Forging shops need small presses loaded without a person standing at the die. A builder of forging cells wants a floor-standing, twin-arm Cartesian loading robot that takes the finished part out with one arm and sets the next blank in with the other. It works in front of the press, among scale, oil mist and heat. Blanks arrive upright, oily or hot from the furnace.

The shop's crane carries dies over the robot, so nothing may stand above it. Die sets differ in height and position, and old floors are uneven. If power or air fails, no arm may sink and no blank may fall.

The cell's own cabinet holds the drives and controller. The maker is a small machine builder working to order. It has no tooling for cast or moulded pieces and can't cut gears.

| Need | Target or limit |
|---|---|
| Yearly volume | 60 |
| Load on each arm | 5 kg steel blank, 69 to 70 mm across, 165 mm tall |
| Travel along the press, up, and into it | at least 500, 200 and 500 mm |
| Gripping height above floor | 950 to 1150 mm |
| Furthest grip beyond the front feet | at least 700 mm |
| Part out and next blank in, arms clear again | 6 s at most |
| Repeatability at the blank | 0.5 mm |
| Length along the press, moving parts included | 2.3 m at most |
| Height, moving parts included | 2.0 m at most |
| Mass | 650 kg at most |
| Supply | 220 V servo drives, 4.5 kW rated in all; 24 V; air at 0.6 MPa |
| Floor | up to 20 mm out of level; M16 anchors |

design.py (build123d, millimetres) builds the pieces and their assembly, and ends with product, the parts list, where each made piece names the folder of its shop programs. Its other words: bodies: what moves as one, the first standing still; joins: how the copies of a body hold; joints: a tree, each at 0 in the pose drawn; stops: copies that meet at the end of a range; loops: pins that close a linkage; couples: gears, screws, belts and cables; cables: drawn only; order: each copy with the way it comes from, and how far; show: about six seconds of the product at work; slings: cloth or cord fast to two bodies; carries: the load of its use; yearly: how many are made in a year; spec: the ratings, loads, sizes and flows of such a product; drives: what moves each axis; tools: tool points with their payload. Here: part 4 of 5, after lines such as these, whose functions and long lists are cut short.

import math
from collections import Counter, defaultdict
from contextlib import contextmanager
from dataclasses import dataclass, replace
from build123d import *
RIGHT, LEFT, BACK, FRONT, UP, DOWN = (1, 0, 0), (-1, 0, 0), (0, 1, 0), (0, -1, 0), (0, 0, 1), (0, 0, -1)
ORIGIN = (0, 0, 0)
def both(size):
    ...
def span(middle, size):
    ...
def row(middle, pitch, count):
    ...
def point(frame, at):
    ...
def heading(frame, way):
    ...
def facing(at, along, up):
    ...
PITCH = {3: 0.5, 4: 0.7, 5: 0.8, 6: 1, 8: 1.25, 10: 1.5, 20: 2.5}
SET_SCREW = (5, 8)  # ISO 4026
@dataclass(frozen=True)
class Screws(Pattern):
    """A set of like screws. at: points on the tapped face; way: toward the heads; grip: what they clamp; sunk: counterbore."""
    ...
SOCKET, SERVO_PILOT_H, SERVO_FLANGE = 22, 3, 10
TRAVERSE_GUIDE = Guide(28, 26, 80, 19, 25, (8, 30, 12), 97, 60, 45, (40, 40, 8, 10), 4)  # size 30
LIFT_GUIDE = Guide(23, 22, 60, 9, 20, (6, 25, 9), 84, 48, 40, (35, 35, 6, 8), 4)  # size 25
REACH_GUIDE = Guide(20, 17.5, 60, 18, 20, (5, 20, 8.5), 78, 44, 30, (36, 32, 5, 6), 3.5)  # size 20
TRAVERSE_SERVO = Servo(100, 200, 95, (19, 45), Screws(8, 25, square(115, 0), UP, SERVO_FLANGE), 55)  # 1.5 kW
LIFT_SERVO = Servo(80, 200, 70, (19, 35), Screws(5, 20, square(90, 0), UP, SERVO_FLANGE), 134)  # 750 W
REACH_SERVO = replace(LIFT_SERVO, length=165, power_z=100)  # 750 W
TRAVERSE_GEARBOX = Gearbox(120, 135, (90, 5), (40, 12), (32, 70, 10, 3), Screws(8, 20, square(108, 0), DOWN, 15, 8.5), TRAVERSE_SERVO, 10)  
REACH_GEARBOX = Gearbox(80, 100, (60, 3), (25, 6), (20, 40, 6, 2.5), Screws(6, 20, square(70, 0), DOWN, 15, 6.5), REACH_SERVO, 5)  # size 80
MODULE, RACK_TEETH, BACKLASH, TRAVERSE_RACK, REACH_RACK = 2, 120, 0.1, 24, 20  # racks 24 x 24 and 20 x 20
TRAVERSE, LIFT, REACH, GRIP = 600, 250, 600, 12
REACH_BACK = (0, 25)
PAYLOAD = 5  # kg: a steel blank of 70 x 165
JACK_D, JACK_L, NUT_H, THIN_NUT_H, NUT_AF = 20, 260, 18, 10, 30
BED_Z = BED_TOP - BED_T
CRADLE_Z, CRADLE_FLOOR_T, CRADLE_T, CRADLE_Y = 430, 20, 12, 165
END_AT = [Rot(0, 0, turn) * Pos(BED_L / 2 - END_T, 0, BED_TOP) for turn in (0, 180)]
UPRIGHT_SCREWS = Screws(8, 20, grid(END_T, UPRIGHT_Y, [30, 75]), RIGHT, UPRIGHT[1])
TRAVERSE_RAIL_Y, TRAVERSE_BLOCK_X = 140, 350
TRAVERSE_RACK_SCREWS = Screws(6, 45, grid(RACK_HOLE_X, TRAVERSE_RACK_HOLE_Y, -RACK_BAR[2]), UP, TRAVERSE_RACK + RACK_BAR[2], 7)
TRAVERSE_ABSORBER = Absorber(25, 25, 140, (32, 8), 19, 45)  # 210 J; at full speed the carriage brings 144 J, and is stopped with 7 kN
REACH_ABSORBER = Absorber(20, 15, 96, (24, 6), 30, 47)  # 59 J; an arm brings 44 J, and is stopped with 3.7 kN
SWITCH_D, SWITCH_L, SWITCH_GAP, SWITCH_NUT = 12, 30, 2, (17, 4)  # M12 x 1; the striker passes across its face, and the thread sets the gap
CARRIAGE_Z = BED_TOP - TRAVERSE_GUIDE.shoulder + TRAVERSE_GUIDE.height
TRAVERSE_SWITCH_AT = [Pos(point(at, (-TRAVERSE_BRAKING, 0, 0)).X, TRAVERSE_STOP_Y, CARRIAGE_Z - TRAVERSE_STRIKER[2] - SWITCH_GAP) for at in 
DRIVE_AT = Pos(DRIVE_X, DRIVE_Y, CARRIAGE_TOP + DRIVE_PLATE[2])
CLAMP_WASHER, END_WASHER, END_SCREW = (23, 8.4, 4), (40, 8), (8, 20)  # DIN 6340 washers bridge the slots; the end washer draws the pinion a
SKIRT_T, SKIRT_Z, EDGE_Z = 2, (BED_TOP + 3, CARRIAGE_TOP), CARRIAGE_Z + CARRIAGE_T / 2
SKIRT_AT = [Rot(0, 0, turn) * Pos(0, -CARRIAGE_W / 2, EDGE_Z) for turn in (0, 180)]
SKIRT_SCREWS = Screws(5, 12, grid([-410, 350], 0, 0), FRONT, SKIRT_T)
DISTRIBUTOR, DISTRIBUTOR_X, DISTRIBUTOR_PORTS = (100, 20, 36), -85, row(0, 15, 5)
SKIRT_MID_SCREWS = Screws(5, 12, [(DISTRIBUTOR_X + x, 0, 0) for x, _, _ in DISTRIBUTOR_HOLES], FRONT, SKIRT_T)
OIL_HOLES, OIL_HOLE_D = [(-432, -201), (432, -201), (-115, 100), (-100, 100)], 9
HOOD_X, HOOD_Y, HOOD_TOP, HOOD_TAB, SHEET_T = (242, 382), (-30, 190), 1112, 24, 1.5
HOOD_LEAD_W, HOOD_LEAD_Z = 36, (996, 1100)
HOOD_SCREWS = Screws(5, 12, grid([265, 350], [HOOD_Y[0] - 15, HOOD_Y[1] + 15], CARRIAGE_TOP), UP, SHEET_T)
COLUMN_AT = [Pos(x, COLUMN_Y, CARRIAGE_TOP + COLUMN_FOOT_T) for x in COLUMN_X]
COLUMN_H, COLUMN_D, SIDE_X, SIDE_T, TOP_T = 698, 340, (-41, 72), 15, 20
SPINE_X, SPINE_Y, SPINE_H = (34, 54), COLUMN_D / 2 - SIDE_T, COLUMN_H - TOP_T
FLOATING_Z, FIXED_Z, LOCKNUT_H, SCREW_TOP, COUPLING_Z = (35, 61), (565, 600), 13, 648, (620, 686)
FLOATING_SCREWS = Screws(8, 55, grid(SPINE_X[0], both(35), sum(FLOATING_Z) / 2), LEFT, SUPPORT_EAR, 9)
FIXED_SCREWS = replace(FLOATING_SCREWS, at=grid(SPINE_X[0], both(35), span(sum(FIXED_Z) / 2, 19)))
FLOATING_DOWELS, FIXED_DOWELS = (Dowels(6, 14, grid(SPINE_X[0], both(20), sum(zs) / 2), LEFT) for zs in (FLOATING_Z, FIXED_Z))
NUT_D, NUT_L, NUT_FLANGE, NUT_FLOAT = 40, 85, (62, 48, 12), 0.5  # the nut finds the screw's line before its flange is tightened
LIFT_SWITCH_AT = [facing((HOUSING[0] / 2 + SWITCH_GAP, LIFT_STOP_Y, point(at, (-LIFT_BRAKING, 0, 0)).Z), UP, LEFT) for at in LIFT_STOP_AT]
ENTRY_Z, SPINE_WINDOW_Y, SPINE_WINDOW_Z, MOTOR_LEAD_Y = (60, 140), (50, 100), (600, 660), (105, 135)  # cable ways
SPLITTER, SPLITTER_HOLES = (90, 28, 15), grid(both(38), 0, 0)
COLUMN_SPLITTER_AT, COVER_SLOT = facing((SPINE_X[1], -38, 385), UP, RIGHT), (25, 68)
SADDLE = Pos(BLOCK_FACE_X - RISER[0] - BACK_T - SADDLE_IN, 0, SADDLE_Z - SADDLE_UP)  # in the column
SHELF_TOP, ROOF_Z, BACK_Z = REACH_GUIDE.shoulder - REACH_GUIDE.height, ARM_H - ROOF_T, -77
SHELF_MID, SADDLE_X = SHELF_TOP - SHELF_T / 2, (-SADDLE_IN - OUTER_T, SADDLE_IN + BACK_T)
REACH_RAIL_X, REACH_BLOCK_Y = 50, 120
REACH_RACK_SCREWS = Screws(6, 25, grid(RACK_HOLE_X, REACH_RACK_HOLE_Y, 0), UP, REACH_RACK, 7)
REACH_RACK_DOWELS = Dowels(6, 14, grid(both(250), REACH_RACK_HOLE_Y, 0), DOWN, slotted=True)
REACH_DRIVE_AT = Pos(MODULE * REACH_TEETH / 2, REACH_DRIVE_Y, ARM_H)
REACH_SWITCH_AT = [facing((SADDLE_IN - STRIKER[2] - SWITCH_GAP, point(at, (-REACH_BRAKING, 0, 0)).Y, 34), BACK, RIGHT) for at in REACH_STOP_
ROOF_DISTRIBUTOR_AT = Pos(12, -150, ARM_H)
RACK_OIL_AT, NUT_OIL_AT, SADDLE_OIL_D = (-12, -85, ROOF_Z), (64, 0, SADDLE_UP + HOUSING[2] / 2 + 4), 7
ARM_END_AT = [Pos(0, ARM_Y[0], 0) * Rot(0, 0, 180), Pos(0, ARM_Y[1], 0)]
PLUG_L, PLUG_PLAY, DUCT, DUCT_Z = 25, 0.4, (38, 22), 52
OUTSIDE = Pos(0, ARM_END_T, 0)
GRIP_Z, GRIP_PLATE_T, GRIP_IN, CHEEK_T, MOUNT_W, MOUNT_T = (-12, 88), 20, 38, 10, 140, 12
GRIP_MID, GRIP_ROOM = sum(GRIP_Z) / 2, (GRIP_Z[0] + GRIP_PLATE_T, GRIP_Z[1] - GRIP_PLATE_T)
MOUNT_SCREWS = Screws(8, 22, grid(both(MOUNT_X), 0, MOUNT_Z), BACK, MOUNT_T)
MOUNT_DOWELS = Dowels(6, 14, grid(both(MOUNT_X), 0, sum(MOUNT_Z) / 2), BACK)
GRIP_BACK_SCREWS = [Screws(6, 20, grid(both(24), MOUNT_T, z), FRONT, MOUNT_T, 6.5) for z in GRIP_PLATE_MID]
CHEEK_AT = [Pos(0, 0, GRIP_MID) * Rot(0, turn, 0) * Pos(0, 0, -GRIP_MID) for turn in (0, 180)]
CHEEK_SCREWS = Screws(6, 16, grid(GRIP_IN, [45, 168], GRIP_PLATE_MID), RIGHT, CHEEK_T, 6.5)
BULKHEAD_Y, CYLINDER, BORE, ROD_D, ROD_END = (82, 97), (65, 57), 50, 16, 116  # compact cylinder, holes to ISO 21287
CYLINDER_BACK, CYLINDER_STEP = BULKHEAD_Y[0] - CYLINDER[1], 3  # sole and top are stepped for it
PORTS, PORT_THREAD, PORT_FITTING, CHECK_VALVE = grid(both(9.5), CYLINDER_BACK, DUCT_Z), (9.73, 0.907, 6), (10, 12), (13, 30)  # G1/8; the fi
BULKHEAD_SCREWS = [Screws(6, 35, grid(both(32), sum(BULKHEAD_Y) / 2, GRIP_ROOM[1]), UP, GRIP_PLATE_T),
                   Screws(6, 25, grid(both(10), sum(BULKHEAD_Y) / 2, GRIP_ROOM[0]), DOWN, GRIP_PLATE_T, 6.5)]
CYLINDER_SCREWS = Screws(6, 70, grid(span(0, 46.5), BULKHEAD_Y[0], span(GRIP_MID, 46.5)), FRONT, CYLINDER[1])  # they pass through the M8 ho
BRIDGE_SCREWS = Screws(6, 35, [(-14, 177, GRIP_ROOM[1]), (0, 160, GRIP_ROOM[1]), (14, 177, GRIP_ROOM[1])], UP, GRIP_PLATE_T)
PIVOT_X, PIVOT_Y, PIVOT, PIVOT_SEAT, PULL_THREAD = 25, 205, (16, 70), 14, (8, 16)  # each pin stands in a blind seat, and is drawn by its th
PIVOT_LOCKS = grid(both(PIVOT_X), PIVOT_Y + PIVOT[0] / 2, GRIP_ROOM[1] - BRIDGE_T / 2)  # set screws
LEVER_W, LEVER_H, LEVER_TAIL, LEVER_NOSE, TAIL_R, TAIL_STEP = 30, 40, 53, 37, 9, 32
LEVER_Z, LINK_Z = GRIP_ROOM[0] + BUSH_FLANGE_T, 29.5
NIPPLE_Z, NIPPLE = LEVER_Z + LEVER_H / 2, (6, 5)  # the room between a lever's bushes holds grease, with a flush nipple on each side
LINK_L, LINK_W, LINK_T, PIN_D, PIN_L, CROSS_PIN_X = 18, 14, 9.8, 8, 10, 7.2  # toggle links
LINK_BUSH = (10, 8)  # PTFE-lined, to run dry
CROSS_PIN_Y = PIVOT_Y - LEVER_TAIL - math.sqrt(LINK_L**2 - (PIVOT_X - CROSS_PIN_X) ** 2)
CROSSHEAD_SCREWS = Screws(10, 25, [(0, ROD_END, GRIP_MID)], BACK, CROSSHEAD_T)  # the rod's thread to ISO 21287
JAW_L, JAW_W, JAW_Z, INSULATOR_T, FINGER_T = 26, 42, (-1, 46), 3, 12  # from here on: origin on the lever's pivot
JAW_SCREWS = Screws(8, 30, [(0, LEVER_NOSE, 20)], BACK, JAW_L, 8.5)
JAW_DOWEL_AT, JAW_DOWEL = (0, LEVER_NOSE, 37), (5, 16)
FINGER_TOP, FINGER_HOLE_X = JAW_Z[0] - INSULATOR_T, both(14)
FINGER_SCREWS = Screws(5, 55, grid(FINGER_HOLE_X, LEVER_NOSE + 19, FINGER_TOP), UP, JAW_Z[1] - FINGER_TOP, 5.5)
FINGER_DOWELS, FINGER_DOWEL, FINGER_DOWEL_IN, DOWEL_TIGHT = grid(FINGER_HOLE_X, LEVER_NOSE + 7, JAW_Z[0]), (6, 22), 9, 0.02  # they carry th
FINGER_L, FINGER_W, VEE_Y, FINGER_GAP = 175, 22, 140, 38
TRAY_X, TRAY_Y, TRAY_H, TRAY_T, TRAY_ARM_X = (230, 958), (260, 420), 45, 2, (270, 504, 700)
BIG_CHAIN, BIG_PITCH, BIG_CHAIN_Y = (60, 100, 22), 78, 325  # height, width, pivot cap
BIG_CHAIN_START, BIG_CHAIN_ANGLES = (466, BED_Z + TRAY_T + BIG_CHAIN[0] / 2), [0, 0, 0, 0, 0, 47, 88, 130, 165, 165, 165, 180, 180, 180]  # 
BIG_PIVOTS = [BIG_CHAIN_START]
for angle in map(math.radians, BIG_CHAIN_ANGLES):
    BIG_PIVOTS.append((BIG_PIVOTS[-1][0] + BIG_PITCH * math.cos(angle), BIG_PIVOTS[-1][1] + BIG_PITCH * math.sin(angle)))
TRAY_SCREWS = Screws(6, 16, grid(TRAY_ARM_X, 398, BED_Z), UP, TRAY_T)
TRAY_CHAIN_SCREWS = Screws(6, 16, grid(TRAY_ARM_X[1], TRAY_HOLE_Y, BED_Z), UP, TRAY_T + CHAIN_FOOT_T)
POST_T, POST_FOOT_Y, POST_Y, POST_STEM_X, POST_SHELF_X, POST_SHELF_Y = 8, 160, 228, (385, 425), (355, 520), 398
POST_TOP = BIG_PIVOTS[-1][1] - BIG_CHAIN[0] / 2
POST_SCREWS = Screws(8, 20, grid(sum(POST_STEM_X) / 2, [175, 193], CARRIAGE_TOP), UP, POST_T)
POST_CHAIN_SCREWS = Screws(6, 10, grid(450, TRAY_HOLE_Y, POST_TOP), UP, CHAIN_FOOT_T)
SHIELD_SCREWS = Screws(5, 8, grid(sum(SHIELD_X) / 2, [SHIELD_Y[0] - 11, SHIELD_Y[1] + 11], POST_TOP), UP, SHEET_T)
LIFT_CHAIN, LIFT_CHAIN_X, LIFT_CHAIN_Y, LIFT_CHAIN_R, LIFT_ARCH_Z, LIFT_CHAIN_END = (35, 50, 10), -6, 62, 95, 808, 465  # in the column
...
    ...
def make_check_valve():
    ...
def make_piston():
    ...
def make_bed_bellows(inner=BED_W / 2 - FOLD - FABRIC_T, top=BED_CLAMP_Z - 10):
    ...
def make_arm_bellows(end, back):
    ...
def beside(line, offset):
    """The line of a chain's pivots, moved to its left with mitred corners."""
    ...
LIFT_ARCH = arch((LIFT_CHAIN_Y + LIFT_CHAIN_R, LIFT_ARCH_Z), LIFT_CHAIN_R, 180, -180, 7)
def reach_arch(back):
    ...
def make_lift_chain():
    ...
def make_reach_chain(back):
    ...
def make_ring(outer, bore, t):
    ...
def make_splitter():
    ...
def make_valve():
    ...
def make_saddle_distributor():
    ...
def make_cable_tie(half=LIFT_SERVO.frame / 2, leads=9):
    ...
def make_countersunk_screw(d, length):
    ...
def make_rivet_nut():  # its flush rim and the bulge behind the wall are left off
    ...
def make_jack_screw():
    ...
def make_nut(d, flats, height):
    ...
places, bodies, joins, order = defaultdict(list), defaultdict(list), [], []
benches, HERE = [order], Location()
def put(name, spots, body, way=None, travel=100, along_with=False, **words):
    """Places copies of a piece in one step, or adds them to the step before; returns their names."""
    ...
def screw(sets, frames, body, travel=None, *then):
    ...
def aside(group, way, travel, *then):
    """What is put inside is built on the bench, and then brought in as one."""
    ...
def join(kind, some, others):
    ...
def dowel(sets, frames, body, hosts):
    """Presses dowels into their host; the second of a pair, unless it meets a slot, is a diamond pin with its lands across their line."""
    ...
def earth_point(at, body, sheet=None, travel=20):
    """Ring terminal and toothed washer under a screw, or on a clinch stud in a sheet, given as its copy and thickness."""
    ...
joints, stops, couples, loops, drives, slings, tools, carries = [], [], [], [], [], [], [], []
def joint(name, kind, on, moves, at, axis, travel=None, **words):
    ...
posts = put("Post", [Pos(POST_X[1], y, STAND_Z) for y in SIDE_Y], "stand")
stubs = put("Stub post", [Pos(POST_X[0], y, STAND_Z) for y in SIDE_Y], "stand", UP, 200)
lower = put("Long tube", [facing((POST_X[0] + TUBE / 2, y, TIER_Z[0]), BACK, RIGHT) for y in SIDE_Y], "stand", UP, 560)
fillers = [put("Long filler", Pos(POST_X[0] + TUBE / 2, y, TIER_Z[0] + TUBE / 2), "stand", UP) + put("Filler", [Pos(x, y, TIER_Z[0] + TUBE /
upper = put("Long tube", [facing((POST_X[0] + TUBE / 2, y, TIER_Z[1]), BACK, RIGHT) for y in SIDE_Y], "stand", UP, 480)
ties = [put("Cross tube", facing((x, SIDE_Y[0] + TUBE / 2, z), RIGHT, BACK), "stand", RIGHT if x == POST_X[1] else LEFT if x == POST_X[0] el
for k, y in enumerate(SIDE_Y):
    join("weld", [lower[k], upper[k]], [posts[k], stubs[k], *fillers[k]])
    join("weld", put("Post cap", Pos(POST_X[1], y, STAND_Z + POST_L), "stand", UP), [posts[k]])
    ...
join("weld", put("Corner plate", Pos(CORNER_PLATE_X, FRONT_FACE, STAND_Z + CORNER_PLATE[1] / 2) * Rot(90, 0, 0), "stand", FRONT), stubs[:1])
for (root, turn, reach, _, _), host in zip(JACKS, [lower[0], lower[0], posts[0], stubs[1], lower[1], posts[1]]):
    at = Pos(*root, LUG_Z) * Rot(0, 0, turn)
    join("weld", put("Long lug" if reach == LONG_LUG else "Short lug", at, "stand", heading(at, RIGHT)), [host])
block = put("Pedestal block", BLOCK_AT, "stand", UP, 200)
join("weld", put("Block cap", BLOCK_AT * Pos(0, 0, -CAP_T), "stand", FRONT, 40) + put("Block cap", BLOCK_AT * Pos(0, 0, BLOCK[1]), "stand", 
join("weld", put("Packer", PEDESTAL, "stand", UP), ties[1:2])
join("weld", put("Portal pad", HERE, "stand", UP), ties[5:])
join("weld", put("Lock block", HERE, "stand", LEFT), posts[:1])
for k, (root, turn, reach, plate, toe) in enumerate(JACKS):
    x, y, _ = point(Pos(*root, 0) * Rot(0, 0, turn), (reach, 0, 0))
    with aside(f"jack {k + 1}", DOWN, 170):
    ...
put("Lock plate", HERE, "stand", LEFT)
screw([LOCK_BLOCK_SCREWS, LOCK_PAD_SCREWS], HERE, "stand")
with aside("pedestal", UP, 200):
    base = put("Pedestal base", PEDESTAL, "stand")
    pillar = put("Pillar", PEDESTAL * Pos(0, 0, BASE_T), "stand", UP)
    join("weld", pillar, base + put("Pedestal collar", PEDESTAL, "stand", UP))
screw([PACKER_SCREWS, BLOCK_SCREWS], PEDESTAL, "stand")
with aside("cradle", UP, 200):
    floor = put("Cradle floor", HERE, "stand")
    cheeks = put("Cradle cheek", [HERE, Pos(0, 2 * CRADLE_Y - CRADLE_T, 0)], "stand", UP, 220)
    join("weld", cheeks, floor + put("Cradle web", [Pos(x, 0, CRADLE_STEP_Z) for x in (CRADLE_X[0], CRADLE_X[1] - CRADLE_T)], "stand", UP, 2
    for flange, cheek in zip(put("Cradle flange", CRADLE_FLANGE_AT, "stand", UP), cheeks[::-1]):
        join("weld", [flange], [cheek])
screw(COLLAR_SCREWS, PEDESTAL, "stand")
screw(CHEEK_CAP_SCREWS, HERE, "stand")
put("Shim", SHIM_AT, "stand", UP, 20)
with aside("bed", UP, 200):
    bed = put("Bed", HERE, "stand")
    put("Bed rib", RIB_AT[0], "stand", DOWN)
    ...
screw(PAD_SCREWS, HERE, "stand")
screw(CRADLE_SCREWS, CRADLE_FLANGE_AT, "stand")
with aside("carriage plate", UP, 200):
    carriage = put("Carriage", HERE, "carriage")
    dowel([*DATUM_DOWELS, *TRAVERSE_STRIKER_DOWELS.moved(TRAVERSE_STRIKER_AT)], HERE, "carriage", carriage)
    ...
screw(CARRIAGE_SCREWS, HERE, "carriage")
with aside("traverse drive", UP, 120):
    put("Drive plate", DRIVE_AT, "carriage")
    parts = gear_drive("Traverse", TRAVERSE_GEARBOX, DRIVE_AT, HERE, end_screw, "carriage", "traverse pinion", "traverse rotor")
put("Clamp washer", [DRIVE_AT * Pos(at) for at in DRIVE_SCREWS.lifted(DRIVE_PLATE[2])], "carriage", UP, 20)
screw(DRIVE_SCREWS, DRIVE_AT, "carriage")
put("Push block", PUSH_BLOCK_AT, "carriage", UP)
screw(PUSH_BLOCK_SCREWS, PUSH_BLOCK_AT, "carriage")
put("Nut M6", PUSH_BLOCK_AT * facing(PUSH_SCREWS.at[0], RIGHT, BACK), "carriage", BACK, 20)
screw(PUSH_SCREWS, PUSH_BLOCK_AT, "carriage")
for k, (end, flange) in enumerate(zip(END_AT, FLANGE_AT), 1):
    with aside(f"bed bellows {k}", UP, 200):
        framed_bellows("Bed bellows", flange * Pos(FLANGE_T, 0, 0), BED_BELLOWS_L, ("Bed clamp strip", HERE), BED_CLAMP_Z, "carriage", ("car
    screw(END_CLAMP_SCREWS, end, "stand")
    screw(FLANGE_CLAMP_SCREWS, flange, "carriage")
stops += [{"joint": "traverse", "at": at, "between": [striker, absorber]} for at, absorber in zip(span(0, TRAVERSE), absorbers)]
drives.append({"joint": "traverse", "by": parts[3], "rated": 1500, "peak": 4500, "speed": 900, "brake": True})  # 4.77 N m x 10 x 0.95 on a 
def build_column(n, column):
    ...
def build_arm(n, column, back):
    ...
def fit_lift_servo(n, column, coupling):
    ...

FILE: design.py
def build_gripper(n, at):
    arm, piston, ahead, fingers = f"arm {n}", f"piston {n}", heading(at, BACK), []
    dowel(MOUNT_DOWELS, at, arm, [f"Arm end-{2 * n - 1}"])
    with aside(f"gripper {n}", ahead, 60):
        bulkhead = put("Bulkhead", at, arm)
        join("press", put("Bush", at * facing((0, BULKHEAD_Y[1], GRIP_MID), RIGHT, BACK), arm, ahead, 20), bulkhead)
        cylinder = put("Cylinder", at, arm, -ahead, 50) + put("Piston", at, piston, along_with=True)
        screw(CYLINDER_SCREWS, at, arm)
        put("Check valve", at * facing(PORTS[1], RIGHT, FRONT), arm, -ahead, 20)
        put("Crosshead", at, piston, ahead)
        screw(CROSSHEAD_SCREWS, at, piston)
        put("Gripper sole", at, arm, DOWN)
        screw(BULKHEAD_SCREWS[1], at, arm)
        joint(f"grip {n}", "slide", arm, piston, point(at, (0, ROD_END, GRIP_MID)), -ahead, (0, GRIP))
        for s, side in zip(both(1), "ab"):
            jaw, link, pivot = f"jaw {n}{side}", f"link {n}{side}", at * Pos(s * PIVOT_X, PIVOT_Y, 0)
            with aside(f"lever {n}{side}", UP, 60):
                lever = put("Lever", pivot, jaw)
                join("press", put("Bush", pivot * Pos(0, 0, LEVER_Z + LEVER_H), jaw, UP, 20) + put("Bush", pivot * Pos(0, 0, LEVER_Z) * Rot(180, 0, 0), jaw, DOWN, 20), lever)
                for way in (LEFT, RIGHT):
                    put("Grease nipple", pivot * facing((way[0] * LEVER_W / 2, 0, NIPPLE_Z), BACK, way), jaw, heading(pivot, way), 10)
                join("press", put("Jaw dowel", pivot * facing(JAW_DOWEL_AT, RIGHT, BACK) * Pos(0, 0, -JAW_DOWEL[1] / 2), jaw, ahead, 20), lever)
                block = put("Jaw block", pivot, jaw, ahead)
                screw(JAW_SCREWS, pivot, jaw)
                join("press", put("Finger dowel", [pivot * Pos(x, y, z + FINGER_DOWEL_IN - FINGER_DOWEL[1]) for x, y, z in FINGER_DOWELS], jaw, DOWN, 20), block)
                put("Insulator", pivot, jaw, DOWN)
                over = Pos(0, 0, FINGER_TOP - FINGER_T / 2)
                fingers += put("Finger", pivot * over * Rot(0, 90 + 90 * s, 0) * over.inverse(), jaw, DOWN)
                screw(FINGER_SCREWS, pivot, jaw)  # with ceramic threadlocker for 600 C
            inner, outer = Vector(s * CROSS_PIN_X, CROSS_PIN_Y, LINK_Z), Vector(s * PIVOT_X, PIVOT_Y - LEVER_TAIL, LINK_Z)
            with aside(link, UP, 40):
                lying = at * facing(inner, outer - inner, UP)
                eyes = put("Link", lying * Pos(0, 0, (PIN_L - LINK_T) / 2), link)
                join("press", put("Link bush", [lying * Pos(x, 0, (PIN_L - LINK_BUSH[1]) / 2) for x in (0, LINK_L)], link, UP, 20), eyes)
            put("Shoulder screw", at * Pos(inner), piston, UP, 40)
            put("Shoulder screw", at * Pos(outer), jaw, UP, 40)
            joint(jaw, "hinge", arm, jaw, pivot.position, UP)
            joint(link, "hinge", piston, link, point(at, inner), UP)
            loops.append({"between": [link, jaw], "at": list(point(at, outer)), "axis": list(UP)})
        put("Pivot pin", [at * Pos(x, y, GRIP_ROOM[0] - PIVOT_SEAT) for x, y, _ in PIVOTS], arm, UP)  # a push fit; the set screws lock it
        put("Bridge", at, arm, UP)
        put("Set screw", [at * facing((x, y + SET_SCREW[1], z), RIGHT, BACK) for x, y, z in PIVOT_LOCKS], arm, ahead, 26)
        put("Gripper top", at, arm, UP)
        screw([BULKHEAD_SCREWS[0], BRIDGE_SCREWS], at, arm)
        put("Gripper back", at, arm, -ahead)
        screw(GRIP_BACK_SCREWS, at, arm)
        for cheek in CHEEK_AT:
            put("Gripper cheek", at * cheek, arm, heading(at * cheek, RIGHT))
            screw(CHEEK_SCREWS, at * cheek, arm)
    screw(MOUNT_SCREWS, at, arm)
    drives.append({"joint": f"grip {n}", "by": cylinder, "rated": 1050, "peak": 1170, "speed": 50})  # 50 bore at 0.6 MPa: pull and push; without air or current the check valve keeps the grip
    carries.append({"on": fingers, "newtons": 10 * PAYLOAD})
    tools.append({"on": fingers[-1], "at": list(point(at, (0, PIVOT_Y + VEE_Y, FINGER_TOP - FINGER_T / 2))), "payload_kg": PAYLOAD})


for n, (column, back) in enumerate(zip(COLUMN_AT, REACH_BACK), 1):
    coupling = build_column(n, column)
    nose = build_arm(n, column, back)
    fit_lift_servo(n, column, coupling)
    build_gripper(n, nose)

# ---------------------------------------------------------------- Covers and services
put("Skirt", SKIRT_AT[0], "carriage", FRONT)
put("Skirt", SKIRT_AT[1], "carriage", BACK)
screw(SKIRT_SCREWS, SKIRT_AT, "carriage")
screw(SKIRT_MID_SCREWS, SKIRT_AT[1], "carriage")
SKIRT_DISTRIBUTOR_AT = SKIRT_AT[0] * Pos(DISTRIBUTOR_X, -SKIRT_T - DISTRIBUTOR[1] / 2, -8)
put("Skirt distributor", SKIRT_DISTRIBUTOR_AT, "carriage", FRONT)
screw(replace(SKIRT_MID_SCREWS, length=30, grip=SKIRT_T + DISTRIBUTOR[1]), SKIRT_AT[0], "carriage")
put("Motor hood", HERE, "carriage", path=[[10, 0, 0], [0, 0, 380]])
screw(HOOD_SCREWS, HERE, "carriage")
put("Upright", END_AT[1], "stand", LEFT)
screw(UPRIGHT_SCREWS, END_AT[1], "stand")
with aside("junction box", DOWN, 30, [0, -300, 0]):
    shell = put("Box shell", HERE, "stand")
    left, right = put("Box left", HERE, "stand", LEFT), put("Box right", HERE, "stand", RIGHT)
    roof = put("Box roof", HERE, "stand", UP)
    join("weld", left + right + roof, shell)  # TIG, outside corners
    join("weld", put("Box hinge", HINGE_AT, "stand", RIGHT), right)
    join("press", put("Standoff", [BOARD_AT * Pos(x, y, -STANDOFF[1]) for x, y, _ in BOARD_HOLES], "stand", BACK, 20), shell)
    join("press", put("Clinch nut M5", [Plane(at, z_dir=DOWN).location for at in TERMINAL_SCREWS.moved(TERMINALS_AT)[0].at], "stand", DOWN, 20), shell)
    join("press", put("Clinch nut M5", Plane(Vector(KNOB_AT) + (0, SHEET_T, 0), z_dir=BACK).location, "stand", path=[[0, 10, 0], [60, 0, 0], [0, -60, 0]]), left)
    join("press", put("Clinch nut M4", [Plane(at, z_dir=RIGHT).location for s in CONNECTOR_SCREWS.moved(*BOX_CONNECTOR_AT) for at in s.lifted(-SHEET_T)], "stand", RIGHT, 6), left)
    earth_point(BOX_EARTH_AT, "stand", (shell, SHEET_T), 220)
    put("Interface board", BOARD_AT, "stand", FRONT, 220)
    screw(Screws(3, 6, BOARD_HOLES, UP, BOARD[2]), BOARD_AT, "stand", 220)
    rail = put("DIN rail", TERMINALS_AT, "stand", FRONT, 220)
    screw(TERMINAL_SCREWS, TERMINALS_AT, "stand", 20, [0, -220, 0])
    join("clamp", put("Terminal blocks", TERMINALS_AT, "stand", path=[[0, 0, 10], [0, -220, 0]]), rail)
    join("press", put("Grommet", facing(PUMP_LEAD_HOLE, BACK, LEFT), "stand", LEFT, 60), left)
    join("press", put("Grommet", facing(EARTH_LEAD_HOLE, RIGHT, BACK), "stand", BACK, 60), shell)
    glands = put("Conduit gland", GLAND_AT[0], "stand", RIGHT, 30)
    put("Gland nut", GLAND_AT[0] * Pos(0, 0, -SHEET_T), "stand", path=[[-20, 0, 0], [0, -220, 0]])
    with aside("box door", UP, HINGE_PIN[1] + 2, [0, -60, 0]):
        door = put("Box door", HERE, "door")
        join("weld", put("Door hinge", HINGE_AT, "door", FRONT), door)
        earth_point(DOOR_EARTH_AT, "door", (door, DOOR_T))
    put("Door knob", Plane(Vector(KNOB_AT) - (0, DOOR_T, 0), z_dir=FRONT).location, "knob", FRONT, 20)
screw(BOX_SCREWS, HERE, "stand")
UNSCREWED = 360 * KNOB_L / PITCH[5]
joint("knob", "screw", "stand", "knob", KNOB_AT, FRONT, (0, UNSCREWED), pitch=PITCH[5], comes_out=True)
joint("door", "hinge", "stand", "door", HINGE_AT[0].position, UP, (0, DOOR_SWING), after={"knob": UNSCREWED}, holds_by=["Door knob-1", *door])  # unlatched, it can be raised off its pins and drawn forward
stops += [{"joint": "door", "at": at, "between": door + other} for at, other in ((0, left), (DOOR_SWING, posts[:1]))]
for name, at in zip(("Heavy connector", "Signal connector"), BOX_CONNECTOR_AT):
    put(name, at, "stand", LEFT, 40)
    screw(CONNECTOR_SCREWS, at, "stand")
for at in STAND_EARTH_AT:
    earth_point(at, "stand")
earth_point(CARRIAGE_EARTH_AT, "carriage")
put("Tray", HERE, "stand", UP)
screw(TRAY_SCREWS, HERE, "stand")
glands += put("Conduit gland", GLAND_AT[1], "stand", DOWN, 30)
put("Gland nut", GLAND_AT[1] * Pos(0, 0, -TRAY_T), "stand", UP, 60)
join("clamp", put("Conduit", HERE, "stand", in_place="threaded"), glands)  # bent into place
put("Chain post", HERE, "carriage", BACK, 200)
screw(POST_SCREWS, HERE, "carriage")

slings.append([put("Traverse chain", HERE, "stand", in_place="threaded")[0], "stand", "carriage"])  # laid into the tray link by link
screw(TRAY_CHAIN_SCREWS, HERE, "stand")
screw(POST_CHAIN_SCREWS, HERE, "carriage")
put("Cable shield", HERE, "carriage", UP)
screw(SHIELD_SCREWS, HERE, "carriage")
put("Air unit", AIR_UNIT_AT, "stand", FRONT)
screw(AIR_UNIT_SCREWS, AIR_UNIT_AT, "stand")
put("Dump valve", DUMP_VALVE_AT, "stand", BACK)
screw(AIR_UNIT_SCREWS, DUMP_VALVE_AT, "stand")
put("Lubricator", LUBRICATOR_AT, "stand", DOWN, 40)
put("Oil reservoir", LUBRICATOR_AT, "stand", along_with=True)
screw(LUBRICATOR_SCREWS, LUBRICATOR_AT, "stand")
for name, at in zip(("Power plug", "Signal plug"), CABINET_PLUG_AT):
    put(name, at, "stand", BACK, 350)


# ================================================================ Cables and tubes
# Supply rails, all from the control cabinet (left out) through its harness, the two closed connectors on the box, and the terminal blocks:
#   motor power    3 x 220 V from five servo drives, breakers in the cabinet; a screened cable with PE to each motor, through the power connector
#                  traverse 8.2 A (25 A peak) on 2.5 mm2 and 40 A contacts; lifts and reaches 4.2 A (13 A peak) on 1.5 mm2 and 16 A contacts; terminals 32 A
#   encoders       5 V, 0.2 A each, from each motor's drive; screened pairs through the signal connector, on their own side of the terminals' partition
#   24 V DC        0.3 A from the cabinet's 10 A supply, fused on the board at 1 A; only the sensors hang on it
#   safe 24 V      3.7 A from the same supply through both channels of the cabinet's safety relay, fused on the board at 5 A; brakes, valves and lubricator
#   earth          4 mm2 from the harness to the PE terminals; from there to the box, its door and the stand, and on to the carriage
#   air            0.6 MPa through the lock-out dump valve and the filter-regulator; a check valve in each cylinder keeps the grip if supply or tube fails
#   oil            from the lubricator to the ball nuts, the reach racks, and the traverse and front reach blocks; the other blocks, the traverse rack and the levers are greased
# Consumers:
#   five servos                            own drive; an orange power cable with the brake and thermal sensor pairs, and a green encoder cable each
#   five brakes 24 V, 0.75 and 4 x 0.5 A   relays K1 to K5, freed by the drives' brake outputs; each contact is read back, and a welded one bars the next start
#   gripper valves, 2 coils of 0.1 A each  switched on the plus side by Q1 to Q4, so that an earth fault blows the fuse; black signal cable by way of the column's and the tail's splitter
#   lubricator 24 V 0.75 A                 Q5; its own lead
#   8 limit switches of lifts and reaches  through the splitters, signal cables and terminals to the drives' overtravel inputs
#   2 piston sensors, 0 to 10 V            the same way to the controller; to 0.1 they tell open, gripping (3 to 5 from the end) and empty
#   2 traverse limits, pressure switch     each on a three-pin plug of the board, and on by its signal plug to the drive and the controller
#   stop buttons and gate switches         on the cell's fence, to the safety relay; stop category 1: all five drives brake at peak torque (0.1 s at most), and after 0.2 s
#                                          its delayed contacts take their torque off and cut the safe rail, so that all five brakes close and the valves go to their middle
POWER, ENCODER, SIGNAL, AIR, OIL = (8, "#d2542c rubber"), (6, "#1f4630 rubber"), (6, "#2c2c2e rubber"), (6, "#d5d8dc plastic"), (4, "#ddd8cc plastic")
TRAVERSE_POWER, SENSOR, PUMP_LEAD, EARTH, AIR_BRANCH, AIR_MAIN = (10, POWER[1]), (3, SIGNAL[1]), (4, SIGNAL[1]), (4, "green yellow rubber"), (4, AIR[1]), (8, AIR[1])
cables = []


def via(body, frame, *points):
    """Corners of a route on one body; a fourth number is the corner's radius."""
    return [(body, point(frame, p[:3]), p[3] if len(p) > 3 else None) for p in points]


def lead(kind, *legs):
    """Lays a cable along its corners, each rounded to five diameters or as far as the straights allow."""
    d, finish = kind
    owners, at, radii = zip(*[corner for leg in legs for corner in leg])
    ways = [(b - a).normalized() for a, b in zip(at, at[1:])]
    turns = [0, *[math.radians(u.get_angle(v)) for u, v in zip(ways, ways[1:])], 0]
    wanted = [(r or 5 * d) * math.tan(turn / 2) for r, turn in zip(radii, turns)]
    through = [(owners[0], at[0], ways[0])]
    for k in range(1, len(ways)):
        setback = wanted[k] * min(1, *[(at[j] - at[k]).length / max(wanted[j] + wanted[k], 1) for j in (k - 1, k + 1)])
        u, v = ways[k - 1], ways[k]
        crown = [(at[k] + (v - u).normalized() * setback * math.tan(turns[k] / 4), (u + v).normalized())] if turns[k] > 1 else []
        through += [(owners[k], p, way) for p, way in [(at[k] - u * setback, u), *crown, (at[k] + v * setback, v)]]
    through.append((owners[-1], at[-1], ways[-1]))
    kept = [a for a, b in zip(through, through[1:]) if (a[1] - b[1]).length > 1] + through[-1:]
    cables.append({"d": d, "finish": finish, "through": [[body, [round(c, 2) for c in p], [round(c, 4) for c in way]] for body, p, way in kept]})


def loom(members, corners):
    """Cables side by side along one line of corners on the stand; members: kind and place in the bundle."""
    at = [corner[1] for corner in corners]
    ways = [(b - a).normalized() for a, b in zip(at, at[1:])]
    for kind, place in members:
        side = Plane(ORIGIN, z_dir=ways[0]).from_local_coords(place)
        line = [at[0] + side]
        for corner, way, onward in zip(at[1:], ways, ways[1:] + ways[-1:]):
            mitred = side - way * (side.dot(way + onward) / way.dot(way + onward))
            line.append(corner + mitred)
            side = mitred - onward * mitred.dot(onward)
        lead(kind, [(body, p, r) for (body, _, r), p in zip(corners, line)])


def ring(r, count):
    return [(r * math.cos(k * math.tau / count), r * math.sin(k * math.tau / count)) for k in range(count)]


def on_stand(*points):
    return via("stand", HERE, *points)


def on_carriage(*points):
    return via("carriage", HERE, *points)


def board_plug(name):
    """Where the lead enters its plug."""
    x, side = (CABINET_PLUG_X[name], 1) if name in CABINET_PLUG_X else (MACHINE_PLUG_X[name], -1)
    return point(BOARD_AT, (x, side * (BOARD_PLUG_Y + BOARD_PLUG_L), BOARD[2] + 4))


def way_x(k):
    return row(TERMINALS_AT.position.X, 8.5, 27)[k]


def from_lug(at, body, clear=20):
    return via(body, at, (20, 0, 3), (20 + clear, 0, 3))


TERMINAL_TOP, TERMINAL_FRONT = TERMINALS_AT.position.Z + TERMINALS[2], TERMINALS_AT.position.Y - TERMINALS[1] / 2 + 10
CONDUIT_PLACES = ring(14, 9) + ring(4.6, 3)
LANES = [(y, layer) for y in sorted(row(BIG_CHAIN_Y, 10.5, 9), key=lambda y: abs(y - BIG_CHAIN_Y)) for layer in span(6, 14)]
CHAIN_OUT_X, DUCT_X, AIR_PORT_X = POST_SHELF_X[0] - 5, (SPINE_X[1] + SIDE_X[1]) / 2, AIR_SIDE / 2 + AIR_FITTING[1]


def traverse_chain(k):
    y, layer = LANES[k]
    line = [(x, y, z, 70) for x, z in beside(BIG_PIVOTS, layer)]
    return on_stand(line[0], *line[5:9], line[11]) + on_carriage(line[-1], (CHAIN_OUT_X, y, line[-1][2]))


def from_terminals(k):
    """From the terminal rail's right end, through the conduit and the traverse chain."""
    (u, v), (a, b, c, d, e) = CONDUIT_PLACES[k], CONDUIT_CORNERS
    x, rise = way_x(-1 - k), BIG_CHAIN_START[1] + LANES[k][1]
    return on_stand((x, a[1] + u, TERMINAL_TOP), (x, a[1] + u, a[2] + v), (b[0] - u, b[1] + u, b[2] + v, CONDUIT_R - u), (c[0] - u, c[1] - u, c[2] + v, CONDUIT_R - u),
                    (d[0] + v, d[1] - u, d[2] + v, CONDUIT_R - v), (e[0] + v, e[1] - u, rise, 30)) + traverse_chain(k)


def from_tray(k, *points):
    """A tube or wire that enters the tray at its open end."""
    y, layer = LANES[k]
    return on_stand(*points, (TRAY_X[0] - 60, y, BIG_CHAIN_START[1] + layer)) + traverse_chain(k)


def from_air_unit(k, side):
    x, y, z = point(AIR_UNIT_AT, (AIR_PORT_X, -AIR_OUT, side))
    return from_tray(k, (x, y, z), (-190 + 2 * side, y, z), (-190 + 2 * side, 250, 590 + 2 * side))


def from_lubricator(k, side):
    x, y, z = point(LUBRICATOR_AT, (side, 0, -172))
    return from_tray(k, (x, y, z), (x, y, z - 22), (x, 240, z - 22), (x, 240, 630 + side), (50, 240, 630 + side))


def into_column(k, column, slot, y):
    """From the traverse chain through the notch in the column's back, and up behind its cover."""
    x, _, z = point(column, (DUCT_X, 0, ENTRY_Z[0] + 9 + 10.5 * slot))
    lane, high = LANES[k][0], BIG_PIVOTS[-1][1] - LANES[k][1]
    slack = [(312, lane, high), (312, lane, 878), (450 - 4 * slot, lane, 878), (425 - 4 * slot, lane, 796 + 3 * slot), (100, lane, 796 + 3 * slot)] if x < 0 else [(290 - 6 * slot, lane, z)]
    return on_carriage(*slack, (x, 262, z)) + via("carriage", column, (DUCT_X, y, z - column.position.Z))


def lift_chain(n, column, lane):
    """Through the spine's window, the column's top and the lift chain, then round the mast's foot."""
    x, y, z = row(LIFT_CHAIN_X, 9, 5)[lane], SPINE_WINDOW_Y[0] + 7 + 9 * (4 - lane), sum(SPINE_WINDOW_Z) / 2
    line = [(x, *at, 80) for at in LIFT_ARCH]
    low = LIFT_CHAIN_END - 42
    return (via("carriage", column, (DUCT_X, y, z), (x, LIFT_CHAIN_Y, z), *line)
            + via(f"saddle {n}", column, (x, line[-1][1], low), (x, line[-1][1] - 56, low)))


def reach_chain(n, frame, back, x):
    line = [(x, *at, 60) for at in reach_arch(back)[::-1]]
    return via(f"saddle {n}", frame, (x, 128, line[0][2])) + via(f"arm {n}", frame, *line)


def wire_module(n, column, back, lines):
    frame, saddle, arm = column * SADDLE, f"saddle {n}", f"arm {n}"
    beam = frame * Pos(0, back, 0)
    tail, nose, top = beam * TAIL, beam * ARM_END_AT[0] * OUTSIDE, column * Pos(0, 0, COLUMN_H)
    lane_x, lane_y = [x - SADDLE.position.X for x in row(LIFT_CHAIN_X, 9, 5)], [SPINE_WINDOW_Y[0] + 7 + 9 * (4 - lane) for lane in range(5)]
    riser_y, side = LIFT_ARCH[-1][0] - 56, LIFT_SERVO.frame / 2 + 4.5
    lift_power, lift_encoder, reach_power, reach_encoder, signal, air, oil = lines

    # Lift servo: across its side, up its front under the ties, and into the sockets
    (_, socket_y, power_z), (_, _, encoder_z) = LIFT_SERVO.sockets
    lead(POWER, from_terminals(lift_power), into_column(lift_power, column, 6, 127),
         via("carriage", top, (DUCT_X, 127, 14), (side + 4, 30, 18), (side + 2, -side - 3, 62), (0, -side, 76), (0, -side, power_z - SOCKET / 2)))
    lead(ENCODER, from_terminals(lift_encoder), into_column(lift_encoder, column, 5, 113),
         via("carriage", top, (DUCT_X, 113, 22), (side + 10, 20, 7), (side + 4, -side - 9, 48), (-24, -side, 58), (-24, -side, 190), (-58, socket_y, 240), (26, socket_y, 240), (0, socket_y, encoder_z + SOCKET / 2)))

    # Reach servo
    servo = REACH_DRIVE_AT * Pos(0, 0, REACH_GEARBOX.length) * Rot(0, 0, 180)
    for kind, k, lane, (_, y, z) in ((POWER, reach_power, 0, REACH_SERVO.sockets[0]), (ENCODER, reach_encoder, 1, REACH_SERVO.sockets[1])):
        x, y, z = point(servo, (0, y - SOCKET / 2, z))
        lead(kind, from_terminals(k), into_column(k, column, 4 - lane, lane_y[lane]), lift_chain(n, column, lane), via(saddle, frame, (lane_x[lane], riser_y, z), (x, riser_y, z), (x, y, z)))

    # Signal cable to the column's splitter, with the lift's limit switches, and on to the tail's
    _, y, z = COLUMN_SPLITTER_AT.position
    lead(SIGNAL, from_terminals(signal), into_column(signal, column, 0, y), via("carriage", column, (DUCT_X, y, z - SPLITTER[0] / 2)))
    for s, switch in zip(both(1), LIFT_SWITCH_AT):
        end, out = point(switch, (0, 0, -SWITCH_L)), SIDE_X[1] - 2
        lead(SENSOR, via("carriage", column, tuple(end), (out, end.Y, end.Z, 11), (out, 10, end.Z), (DUCT_X, 10, z + 10 * s), (DUCT_X, y + SPLITTER[1] / 2, z + 10 * s)))
    split_x, split_y, split_z = point(TAIL_SPLITTER_AT, (-SPLITTER[0] / 2, 0, SPLITTER[2] / 2))
    lead(SIGNAL, via("carriage", column, (DUCT_X + 4, y, z + SPLITTER[0] / 2), (DUCT_X + 4, y, 480), (DUCT_X + 4, lane_y[4], 560)), lift_chain(n, column, 4),
         via(saddle, frame, (lane_x[4], riser_y, 242), (76, riser_y, 242), (76, 128, 242)), reach_chain(n, frame, back, REACH_CHAIN_X + 5),
         via(arm, tail, (REACH_CHAIN_X + 5, 40, REACH_CHAIN_Z), (split_x, 40, split_z + 6), (split_x, split_y, split_z + 6)))

    # Air to the valve, and from there through the beam to the cylinder; the piston sensor's lead comes back the same way
    valve_x, valve_y, valve_z = point(VALVE_AT, (-VALVE[0] / 2 - 10, 0, VALVE[2] / 2))
    lead(AIR, from_air_unit(air, both(4)[n - 1]), into_column(air, column, 1, lane_y[3]), lift_chain(n, column, 3),
         via(saddle, frame, (lane_x[3], riser_y, 228), (68, riser_y, 228), (68, 128, 228)), reach_chain(n, frame, back, REACH_CHAIN_X - 5),
         via(arm, tail, (REACH_CHAIN_X - 5, 28, REACH_CHAIN_Z), (valve_x, 28, valve_z), (valve_x, valve_y, valve_z)))
    for s, (x, y, z), fitting in zip(both(1), PORTS, (PORT_FITTING, CHECK_VALVE)):
        lead(AIR_BRANCH, via(arm, tail, (valve_x, valve_y, valve_z + 11 * s), (valve_x, valve_y - 14, valve_z + 11 * s), (-6, 16, z + 5 * s), (-6, -60, z + 5 * s)),
             via(arm, nose, (x, -70, z), (x, y - fitting[1], z)))
    (x0, y, z), (x1, _, _) = PORTS
    lead(AIR_BRANCH, via(arm, nose, (x0 + PORT_FITTING[0] / 2, y - 7, z), (x1 - CHECK_VALVE[0] / 2, y - 7, z)))  # the check valve's pilot
    (x, y, z), gap = PISTON_SENSOR, (MOUNT_T + CYLINDER_BACK) / 2
    lead(SENSOR, via(arm, tail, (split_x, split_y, split_z - 3), (split_x, 50, split_z - 3), (12, 14, DUCT_Z - 5), (12, -60, DUCT_Z - 5)),
         via(arm, nose, (-13, -60, z), (-13, gap, z, 9), (x, gap, z, 9), PISTON_SENSOR))
    for s, switch in zip(both(1), REACH_SWITCH_AT):
        end = point(switch, (0, 0, -SWITCH_L))
        lead(SENSOR, via(arm, beam, tuple(end), (-10, end.Y, end.Z), (-10, end.Y + 40, end.Z), (3, end.Y + 110, DUCT_Z + 5 * s)),
             via(arm, tail, (3, 12, DUCT_Z + 5 * s), (split_x + 3 * s, 56, split_z - 9), (split_x + 3 * s, split_y, split_z - 9)))
    lead(SENSOR, via(arm, tail, *[(valve_x, y, z) for y, z in ((175, valve_z), (196, valve_z), (196, split_z), (175, split_z))]))  # valve coils

    # Oil to the saddle's distributor, and from there to the rack, the ball nut and the guide blocks
    ports = [tuple(point(ROOF_DISTRIBUTOR_AT, (x, 0, DISTRIBUTOR[2] + 14))) for x in DISTRIBUTOR_PORTS]
    x, y, z = ports[4]
    lead(OIL, from_lubricator(oil, both(8)[n - 1]), into_column(oil, column, 2, lane_y[2]), lift_chain(n, column, 2),
         via(saddle, frame, (lane_x[2], riser_y, 214), (82, riser_y, 214), (82, -100, z + 30), (x, y, z + 30), ports[4]))
    x, y, z = ports[2]
    lead(OIL, via(saddle, frame, ports[2], (x, y, z + 36), (*RACK_OIL_AT[:2], z + 36), (*RACK_OIL_AT[:2], ROOF_Z - 2)))
    x, y, z = ports[3]
    lead(OIL, via(saddle, frame, ports[3], (x, y, z + 22), (*NUT_OIL_AT[:2], z + 22), (*NUT_OIL_AT, 13), (-SADDLE.position.X - NUT_D / 2, *NUT_OIL_AT[1:])))  # into the nut's body
    for k, rail_x in enumerate(both(REACH_RAIL_X)):
        (x, y, z), out, face = ports[k], SADDLE_X[0] - 4 - 6 * k, -REACH_BLOCK_Y - REACH_GUIDE.block_l / 2
        lead(OIL, via(saddle, frame, ports[k], (x, y, z + 24 + 6 * k), (out, y, z + 24 + 6 * k), (out, face - 24 - 6 * k, -23), (rail_x, face - 24 - 6 * k, -23), (rail_x, face, -23)))


# The cabinet's harness: a power loom and a signal loom, whose spare length is coiled on the stand
COIL_AT, COIL_R, COIL_TURNS, COIL_RISE = Pos(-370, 65, 280) * Rot(8, -6, 0), (150, 120), 3.5, 30
LOOMS = [[((d, "black rubber"), at) for d, at in zip([TRAVERSE_POWER[0]] + 4 * [POWER[0]], ring(8, 5))],
         [((12, SIGNAL[1]), (0, 0)), *[((ENCODER[0], SIGNAL[1]), at) for at in ring(9.2, 5)]]]
for s, members, r, plug, socket, way in zip(both(1), LOOMS, COIL_R, CABINET_PLUG_AT, BOX_CONNECTOR_AT, (10, 3)):
    start, end = point(plug, PLUG_GLAND), point(socket, PLUG_GLAND)
    coil = [(r * math.cos(a), r * math.sin(a), COIL_RISE * k / 6, r) for k in range(int(6 * COIL_TURNS)) for a in [math.radians(200 - 60 * k)]]
    loom(members, on_stand(tuple(start), (-470, start.Y, start.Z, 70), (-400, 65 - r, 230, 90)) + via("stand", COIL_AT, *coil)
         + on_stand((-150, 40 + 20 * s, 345 - 12 * s, 120), (end.X, end.Y, 400 - 12 * s, 80), tuple(end)))
    x, y, z = point(socket, (0, 0, -12))
    loom(members, on_stand((x, y, z + 15 - 15 * s), (way_x(way) - 40, y, z + 15 - 15 * s, 45), (way_x(way), TERMINAL_FRONT + 6, z + 15 - 15 * s, 45), (way_x(way), TERMINAL_FRONT + 6, TERMINAL_TOP)))

# Air from the dump valve to the filter-regulator, under the cradle's step
outlet, inlet = point(DUMP_VALVE_AT, (AIR_PORT_X, -AIR_OUT, 0)), point(AIR_UNIT_AT, (-AIR_PORT_X, -AIR_OUT, 0))
lead(AIR_MAIN, on_stand(tuple(outlet), tuple(outlet - (32, 0, 0)), tuple(inlet - (32, 0, 0)), tuple(inlet)))

# Protective earth
(x, y, z), (hole_x, _, hole_z) = point(STAND_EARTH_AT[0], (60, 0, 3)), EARTH_LEAD_HOLE
lead(EARTH, from_lug(STAND_EARTH_AT[0], "stand"), on_stand((hole_x, y + 40, hole_z), (hole_x, TERMINAL_FRONT, hole_z), (way_x(-1), TERMINAL_FRONT, 570), (way_x(-1), TERMINAL_FRONT, TERMINAL_TOP)))
x, y, z = point(STAND_EARTH_AT[1], (20, 0, 3))
lead(EARTH, from_tray(17, (x, y, z), (x, y, z - 24), (x - 60, 240, z - 24), (50, 240, z - 24)), on_carriage((325, LANES[17][0], 900), (340, LANES[17][0], 770)), from_lug(CARRIAGE_EARTH_AT, "carriage", 70)[::-1])
lead(EARTH, from_lug(BOX_EARTH_AT, "stand", 10), on_stand((184, -12, 528), (way_x(0), TERMINAL_FRONT, 528), (way_x(0), TERMINAL_FRONT, TERMINAL_TOP)))
lead(EARTH, from_lug(DOOR_EARTH_AT, "door", 50), on_stand((470, -100, 620), (way_x(-2), TERMINAL_FRONT, 600), (way_x(-2), TERMINAL_FRONT, TERMINAL_TOP)))

# Board to terminal rail
for name in CABINET_PLUG_X:
    x, y, z = board_plug(name)
    lead(SIGNAL, on_stand((x, y, z), (x, y, z + 22), (x, TERMINAL_FRONT - 6, z + 22), (x, TERMINAL_FRONT - 6, TERMINAL_TOP)))
for name in ("valves", "brakes", "splitters"):
    x, y, z = board_plug(name)
    lead(SIGNAL, on_stand((x, y, z), (x, y, TERMINAL_TOP)))


def to_board(name, y):
    """Down in front of the board, and up into a plug of its lower edge."""
    x, plug_y, z = board_plug(name)
    return on_stand((x, y, PUMP_LEAD_HOLE[2]), (x, y, z - 18), (x, plug_y, z - 18), (x, plug_y, z))


def through_grommet(y, z):
    return on_stand(*[(x, PUMP_LEAD_HOLE[1] + y, PUMP_LEAD_HOLE[2] + z) for x in (90, 170)])


# Lubricator, pressure switch and the traverse's limit switches; three leads share the grommet
lane, (far, near) = PUMP_LEAD_HOLE[1], (point(at, (0, 0, -SWITCH_L)) for at in TRAVERSE_SWITCH_AT)
lead(PUMP_LEAD, on_stand(tuple(point(LUBRICATOR_AT, (0, 52, -20))), (LUBRICATOR_AT.position.X, lane + 2, BED_Z - 6), (20, lane + 2, BED_Z - 6)), through_grommet(2, 0), to_board("pump", -14))
lead(SENSOR, on_stand(tuple(far), (far.X, far.Y, far.Z - 22), (far.X, lane - 3, far.Z - 22), (far.X + 25, lane - 3, BED_Z - 6), (20, lane - 3, BED_Z - 6)), through_grommet(-2, 1.6), to_board("far limit", -26))
x, y, z = point(DUMP_VALVE_AT, PRESSURE_SWITCH_TOP)
lead(SENSOR, on_stand((x, y, z), (x, y, z + 40), (-190, y, z + 40), (0, lane, z + 40)), through_grommet(-2, -1.6), to_board("pressure", -30))
lead(SENSOR, on_stand(tuple(near), (near.X, near.Y, near.Z - 40)), to_board("near limit", -34))

# Traverse servo and the two arm modules
for kind, k, (_, y, z) in zip((TRAVERSE_POWER, ENCODER), (0, 9), TRAVERSE_SERVO.sockets):
    x, y, z = point(DRIVE_AT * Pos(0, 0, TRAVERSE_GEARBOX.length) * Rot(0, 0, 180), (0, y - SOCKET / 2, z))
    high = max(z, sum(HOOD_LEAD_Z) / 2)
    plug = [(x, y, z)] if z == high else [(x, y - SOCKET / 2, high), (x, y - SOCKET / 2, z + SOCKET / 2)]
    lead(kind, from_terminals(k), on_carriage((x, LANES[k][0] - 20, POST_TOP + 50), (x, HOOD_Y[1] + 135, high, 50), *plug))
wire_module(1, COLUMN_AT[0], REACH_BACK[0], (2, 1, 4, 3, 10, 12, 14))
wire_module(2, COLUMN_AT[1], REACH_BACK[1], (6, 5, 8, 7, 11, 13, 15))

# Oil to the skirt's distributor, and from there through the carriage to its four guide blocks
ports = [tuple(point(SKIRT_DISTRIBUTOR_AT, (x, 0, DISTRIBUTOR[2] + 14))) for x in DISTRIBUTOR_PORTS]
(x, y, z), outlet, front = ports[3], point(LUBRICATOR_AT, (0, 0, -172)), -CRADLE_Y - 10
windows = [tuple(outlet), (outlet.X, outlet.Y, 425), (-700, front, 440, 200), (-550, front, 535), (-540, 250, 535), (-300, 250, 622), (50, 240, 622)]
lead(OIL, from_tray(16, *windows), on_carriage((300, LANES[16][0], 800), (x, 250, 762), (x, -150, 762), (x, y + 44, z + 96), (x, y, z + 96), ports[3]))
arcs = [[(-209, -210, 830), (-330, -206, 834)], [(45, -205, 757), (240, -205, 762), (365, -203, 806)]]
for s, (x, y, z), arc, hole in zip(both(1), ports[::4], arcs, OIL_HOLES):
    face, nipple_y, nipple_z = s * (TRAVERSE_BLOCK_X + TRAVERSE_GUIDE.block_l / 2), -TRAVERSE_RAIL_Y - 22, CARRIAGE_Z - 16
    lead(OIL, on_carriage((x, y, z), (x, y, z + 60 + 35 * s, 40), *[(*at, 120) for at in arc], (*hole, 795, 40), (*hole, nipple_z), (hole[0], nipple_y, nipple_z), (face, nipple_y, nipple_z)))
for s, (x, y, z), hole in zip(both(1), ports[1:3], OIL_HOLES[2:]):
    face, nipple_y = s * (TRAVERSE_BLOCK_X - TRAVERSE_GUIDE.block_l / 2), TRAVERSE_RAIL_Y - 22
    lead(OIL, on_carriage((x, y, z), (x, y, z + 70), (x, y + 50, z + 70), (hole[0], -120, 772), (*hole, 772), (*hole, nipple_z), (hole[0] + 60 * s, nipple_y, nipple_z), (face, nipple_y, nipple_z)))


def copies(name, piece):
    return [at * piece for at in places[name]]


if __name__ == "__main__":
    assembly = Compound(children=[
        *copies("Post", make_post()),  # Post
        *copies("Stub post", make_stub_post()),  # Stub post
        *copies("Long tube", make_long_tube()),  # Long tube
        *copies("Long filler", make_long_filler()),  # Long filler
        *copies("Filler", make_filler()),  # Filler

        *copies("Cross tube", make_cross_tube()),  # Cross tube
        *copies("Post cap", make_post_cap()),  # Post cap
        *copies("Brace", make_brace()),  # Brace
        *copies("Corner plate", make_corner_plate()),  # Corner plate
        *copies("Long lug", make_long_lug()),  # Long lug
        *copies("Short lug", make_short_lug()),  # Short lug
        *copies("Pedestal block", make_pedestal_block()),  # Pedestal block
        *copies("Block cap", make_block_cap()),  # Block cap
        *copies("Packer", make_packer()),  # Packer
        *copies("Portal pad", make_portal_pad()),  # Portal pad
        *copies("Lock block", make_lock_block()),  # Lock block
        *copies("Corner foot", make_corner_foot()),  # Corner foot
        *copies("Jack screw", make_jack_screw()),  # Jack screw
        *copies("Nut M20", make_nut(JACK_D, NUT_AF, NUT_H)),  # Nut M20
        *copies("Thin nut M20", make_nut(JACK_D, NUT_AF, THIN_NUT_H)),  # Thin nut M20
        *copies("Foot", make_foot()),  # Foot
        *copies("Long foot", make_long_foot()),  # Long foot
        *copies("Lock plate", make_lock_plate()),  # Lock plate
        *copies("Pedestal base", make_pedestal_base()),  # Pedestal base
        *copies("Pillar", make_pillar()),  # Pillar
        *copies("Pedestal collar", make_pedestal_collar()),  # Pedestal collar
        *copies("Cradle floor", make_cradle_floor()),  # Cradle floor
        *copies("Cradle cheek", make_cradle_cheek()),  # Cradle cheek
        *copies("Cradle web", make_cradle_web()),  # Cradle web
        *copies("Cradle flange", make_cradle_flange()),  # Cradle flange
        *copies("Shim", make_shim()),  # Shim
        *copies("Bed", make_bed()),  # Bed
        *copies("Bed rib", make_bed_rib()),  # Bed rib
        *copies("Tray arm", make_tray_arm()),  # Tray arm
        *copies("Traverse rail", make_rail(TRAVERSE_GUIDE)),  # Traverse rail
        *copies("Traverse block", make_guide_block(TRAVERSE_GUIDE)),  # Traverse block
        *copies("Rack bar", make_rack_bar()),  # Rack bar
        *copies("Traverse rack", make_rack(TRAVERSE_RACK, TRAVERSE_RACK_SCREWS)),  # Traverse rack
        *copies("Traverse stop", make_traverse_stop()),  # Traverse stop
        *copies("Traverse absorber", make_absorber(TRAVERSE_ABSORBER)),  # Traverse absorber
        *copies("Traverse absorber nut", make_nut(TRAVERSE_ABSORBER.d, *TRAVERSE_ABSORBER.nut)),  # Traverse absorber nut
        *copies("Limit switch", make_limit_switch()),  # Limit switch
        *copies("Switch nut", make_nut(SWITCH_D, *SWITCH_NUT)),  # Switch nut
        *copies("Stop block", make_stop_block()),  # Stop block
        *copies("Bumper", make_bumper()),  # Bumper
        *copies("Bed end", make_bed_end()),  # Bed end
        *copies("Far bed end", make_far_bed_end()),  # Far bed end
        *copies("Carriage", make_carriage()),  # Carriage
        *copies("Traverse striker", make_traverse_striker()),  # Traverse striker
        *copies("Striker", make_striker()),  # Striker
        *copies("Carriage flange", make_carriage_flange()),  # Carriage flange
        *copies("Drive plate", make_drive_plate()),  # Drive plate
        *copies("Traverse gearbox", make_gearbox(TRAVERSE_GEARBOX)),  # Traverse gearbox
        *copies("Traverse gearbox output", make_traverse_gearbox_output()),  # Traverse gearbox output
        *copies("Traverse gearbox input", make_gearbox_input(TRAVERSE_GEARBOX)),  # Traverse gearbox input
        *copies("Traverse pinion", make_traverse_pinion()),  # Traverse pinion
        *copies("Traverse servo", make_servo(TRAVERSE_SERVO)),  # Traverse servo
        *copies("Traverse servo rotor", make_servo_rotor(TRAVERSE_SERVO)),  # Traverse servo rotor
        *copies("End washer", make_end_washer()),  # End washer
        *copies("End screw", make_countersunk_screw(*END_SCREW)),  # End screw
        *copies("Clamp washer", make_ring(*CLAMP_WASHER)),  # Clamp washer
        *copies("Push block", make_push_block()),  # Push block
        *copies("Bed bellows", make_bed_bellows()),  # Bed bellows
        *copies("Bed clamp strip", make_bed_clamp_strip()),  # Bed clamp strip
        *copies("Spine", make_spine()),  # Spine
        *copies("Lift rail", make_rail(LIFT_GUIDE)),  # Lift rail
        *copies("Lift block", make_guide_block(LIFT_GUIDE)),  # Lift block
        *copies("Ball screw", make_ball_screw()),  # Ball screw
        *copies("Ball nut", make_ball_nut()),  # Ball nut
        *copies("Nut housing", make_nut_housing()),  # Nut housing
        *copies("Floating support", make_support(FLOATING_Z, 1, FLOATING_SCREWS, FLOATING_DOWELS)),  # Floating support
        *copies("Floating bearing", make_support_rings(FLOATING_Z, 1)),  # Floating bearing
        *copies("Fixed support", make_support(FIXED_Z, 2, FIXED_SCREWS, FIXED_DOWELS)),  # Fixed support
        *copies("Fixed bearings", make_support_rings(FIXED_Z, 2)),  # Fixed bearings
        *copies("Locknut", make_locknut()),  # Locknut
        *copies("Coupling", make_coupling()),  # Coupling
        *copies("Column top", make_column_top()),  # Column top
        *copies("Column front", make_column_front()),  # Column front
        *copies("Column back", make_column_back()),  # Column back
        *copies("Column foot", make_column_foot()),  # Column foot
        *copies("Guard bar", make_guard_bar()),  # Guard bar
        *copies("Splitter box", make_splitter()),  # Splitter box
        *copies("Column cover", make_column_cover()),  # Column cover
        *copies("Chain cleat", make_chain_cleat()),  # Chain cleat
        *copies("Riser", make_riser()),  # Riser
        *copies("Saddle back", make_saddle_back()),  # Saddle back
        *copies("Saddle shelf", make_saddle_shelf()),  # Saddle shelf
        *copies("Arm plate", make_arm_plate()),  # Arm plate
        *copies("Reach rail", make_rail(REACH_GUIDE)),  # Reach rail
        *copies("Reach block", make_guide_block(REACH_GUIDE)),  # Reach block
        *copies("Beam", make_beam()),  # Beam
        *copies("Rivet nut", make_rivet_nut()),  # Rivet nut
        *copies("Reach rack", make_rack(REACH_RACK, REACH_RACK_SCREWS, REACH_RACK_DOWELS)),  # Reach rack
        *copies("Reach stop", make_reach_stop()),  # Reach stop
        *copies("Reach absorber", make_absorber(REACH_ABSORBER)),  # Reach absorber
        *copies("Reach absorber nut", make_nut(REACH_ABSORBER.d, *REACH_ABSORBER.nut)),  # Reach absorber nut
        *copies("Beam plug", make_beam_plug()),  # Beam plug
        *copies("Arm end", make_arm_end()),  # Arm end
        *copies("Saddle side", make_saddle_side()),  # Saddle side
        *copies("Saddle end", make_saddle_end()),  # Saddle end
        *copies("Front bellows A", make_arm_bellows(0, REACH_BACK[0])),  # Front bellows A
        *copies("Arm clamp frame", make_arm_clamp_frame()),  # Arm clamp frame
        *copies("Rear bellows A", make_arm_bellows(1, REACH_BACK[0])),  # Rear bellows A
        *copies("Saddle roof", make_saddle_roof()),  # Saddle roof
        *copies("Reach gearbox", make_gearbox(REACH_GEARBOX)),  # Reach gearbox
        *copies("Reach gearbox output", make_reach_gearbox_output()),  # Reach gearbox output
        *copies("Reach gearbox input", make_gearbox_input(REACH_GEARBOX)),  # Reach gearbox input
        *copies("Reach pinion", make_reach_pinion()),  # Reach pinion
        *copies("Reach servo", make_servo(REACH_SERVO)),  # Reach servo
        *copies("Reach servo rotor", make_servo_rotor(REACH_SERVO)),  # Reach servo rotor
        *copies("Mast", make_mast()),  # Mast
        *copies("Saddle distributor", make_saddle_distributor()),  # Saddle distributor
        *copies("Tail bracket", make_tail_bracket()),  # Tail bracket
        *copies("Valve", make_valve()),  # Valve
        *copies("Reach chain A", make_reach_chain(REACH_BACK[0])),  # Reach chain A
        *copies("Lift chain", make_lift_chain()),  # Lift chain
        *copies("Lift servo", make_servo(LIFT_SERVO)),  # Lift servo
        *copies("Lift servo rotor", make_servo_rotor(LIFT_SERVO)),  # Lift servo rotor
        *copies("Column guard", make_column_guard()),  # Column guard
        *copies("Cable tie", make_cable_tie()),  # Cable tie
        *copies("Bulkhead", make_bulkhead()),  # Bulkhead
        *copies("Bush", make_bush()),  # Bush
        *copies("Cylinder", make_cylinder()),  # Cylinder
        *copies("Piston", make_piston()),  # Piston
        *copies("Check valve", make_check_valve()),  # Check valve
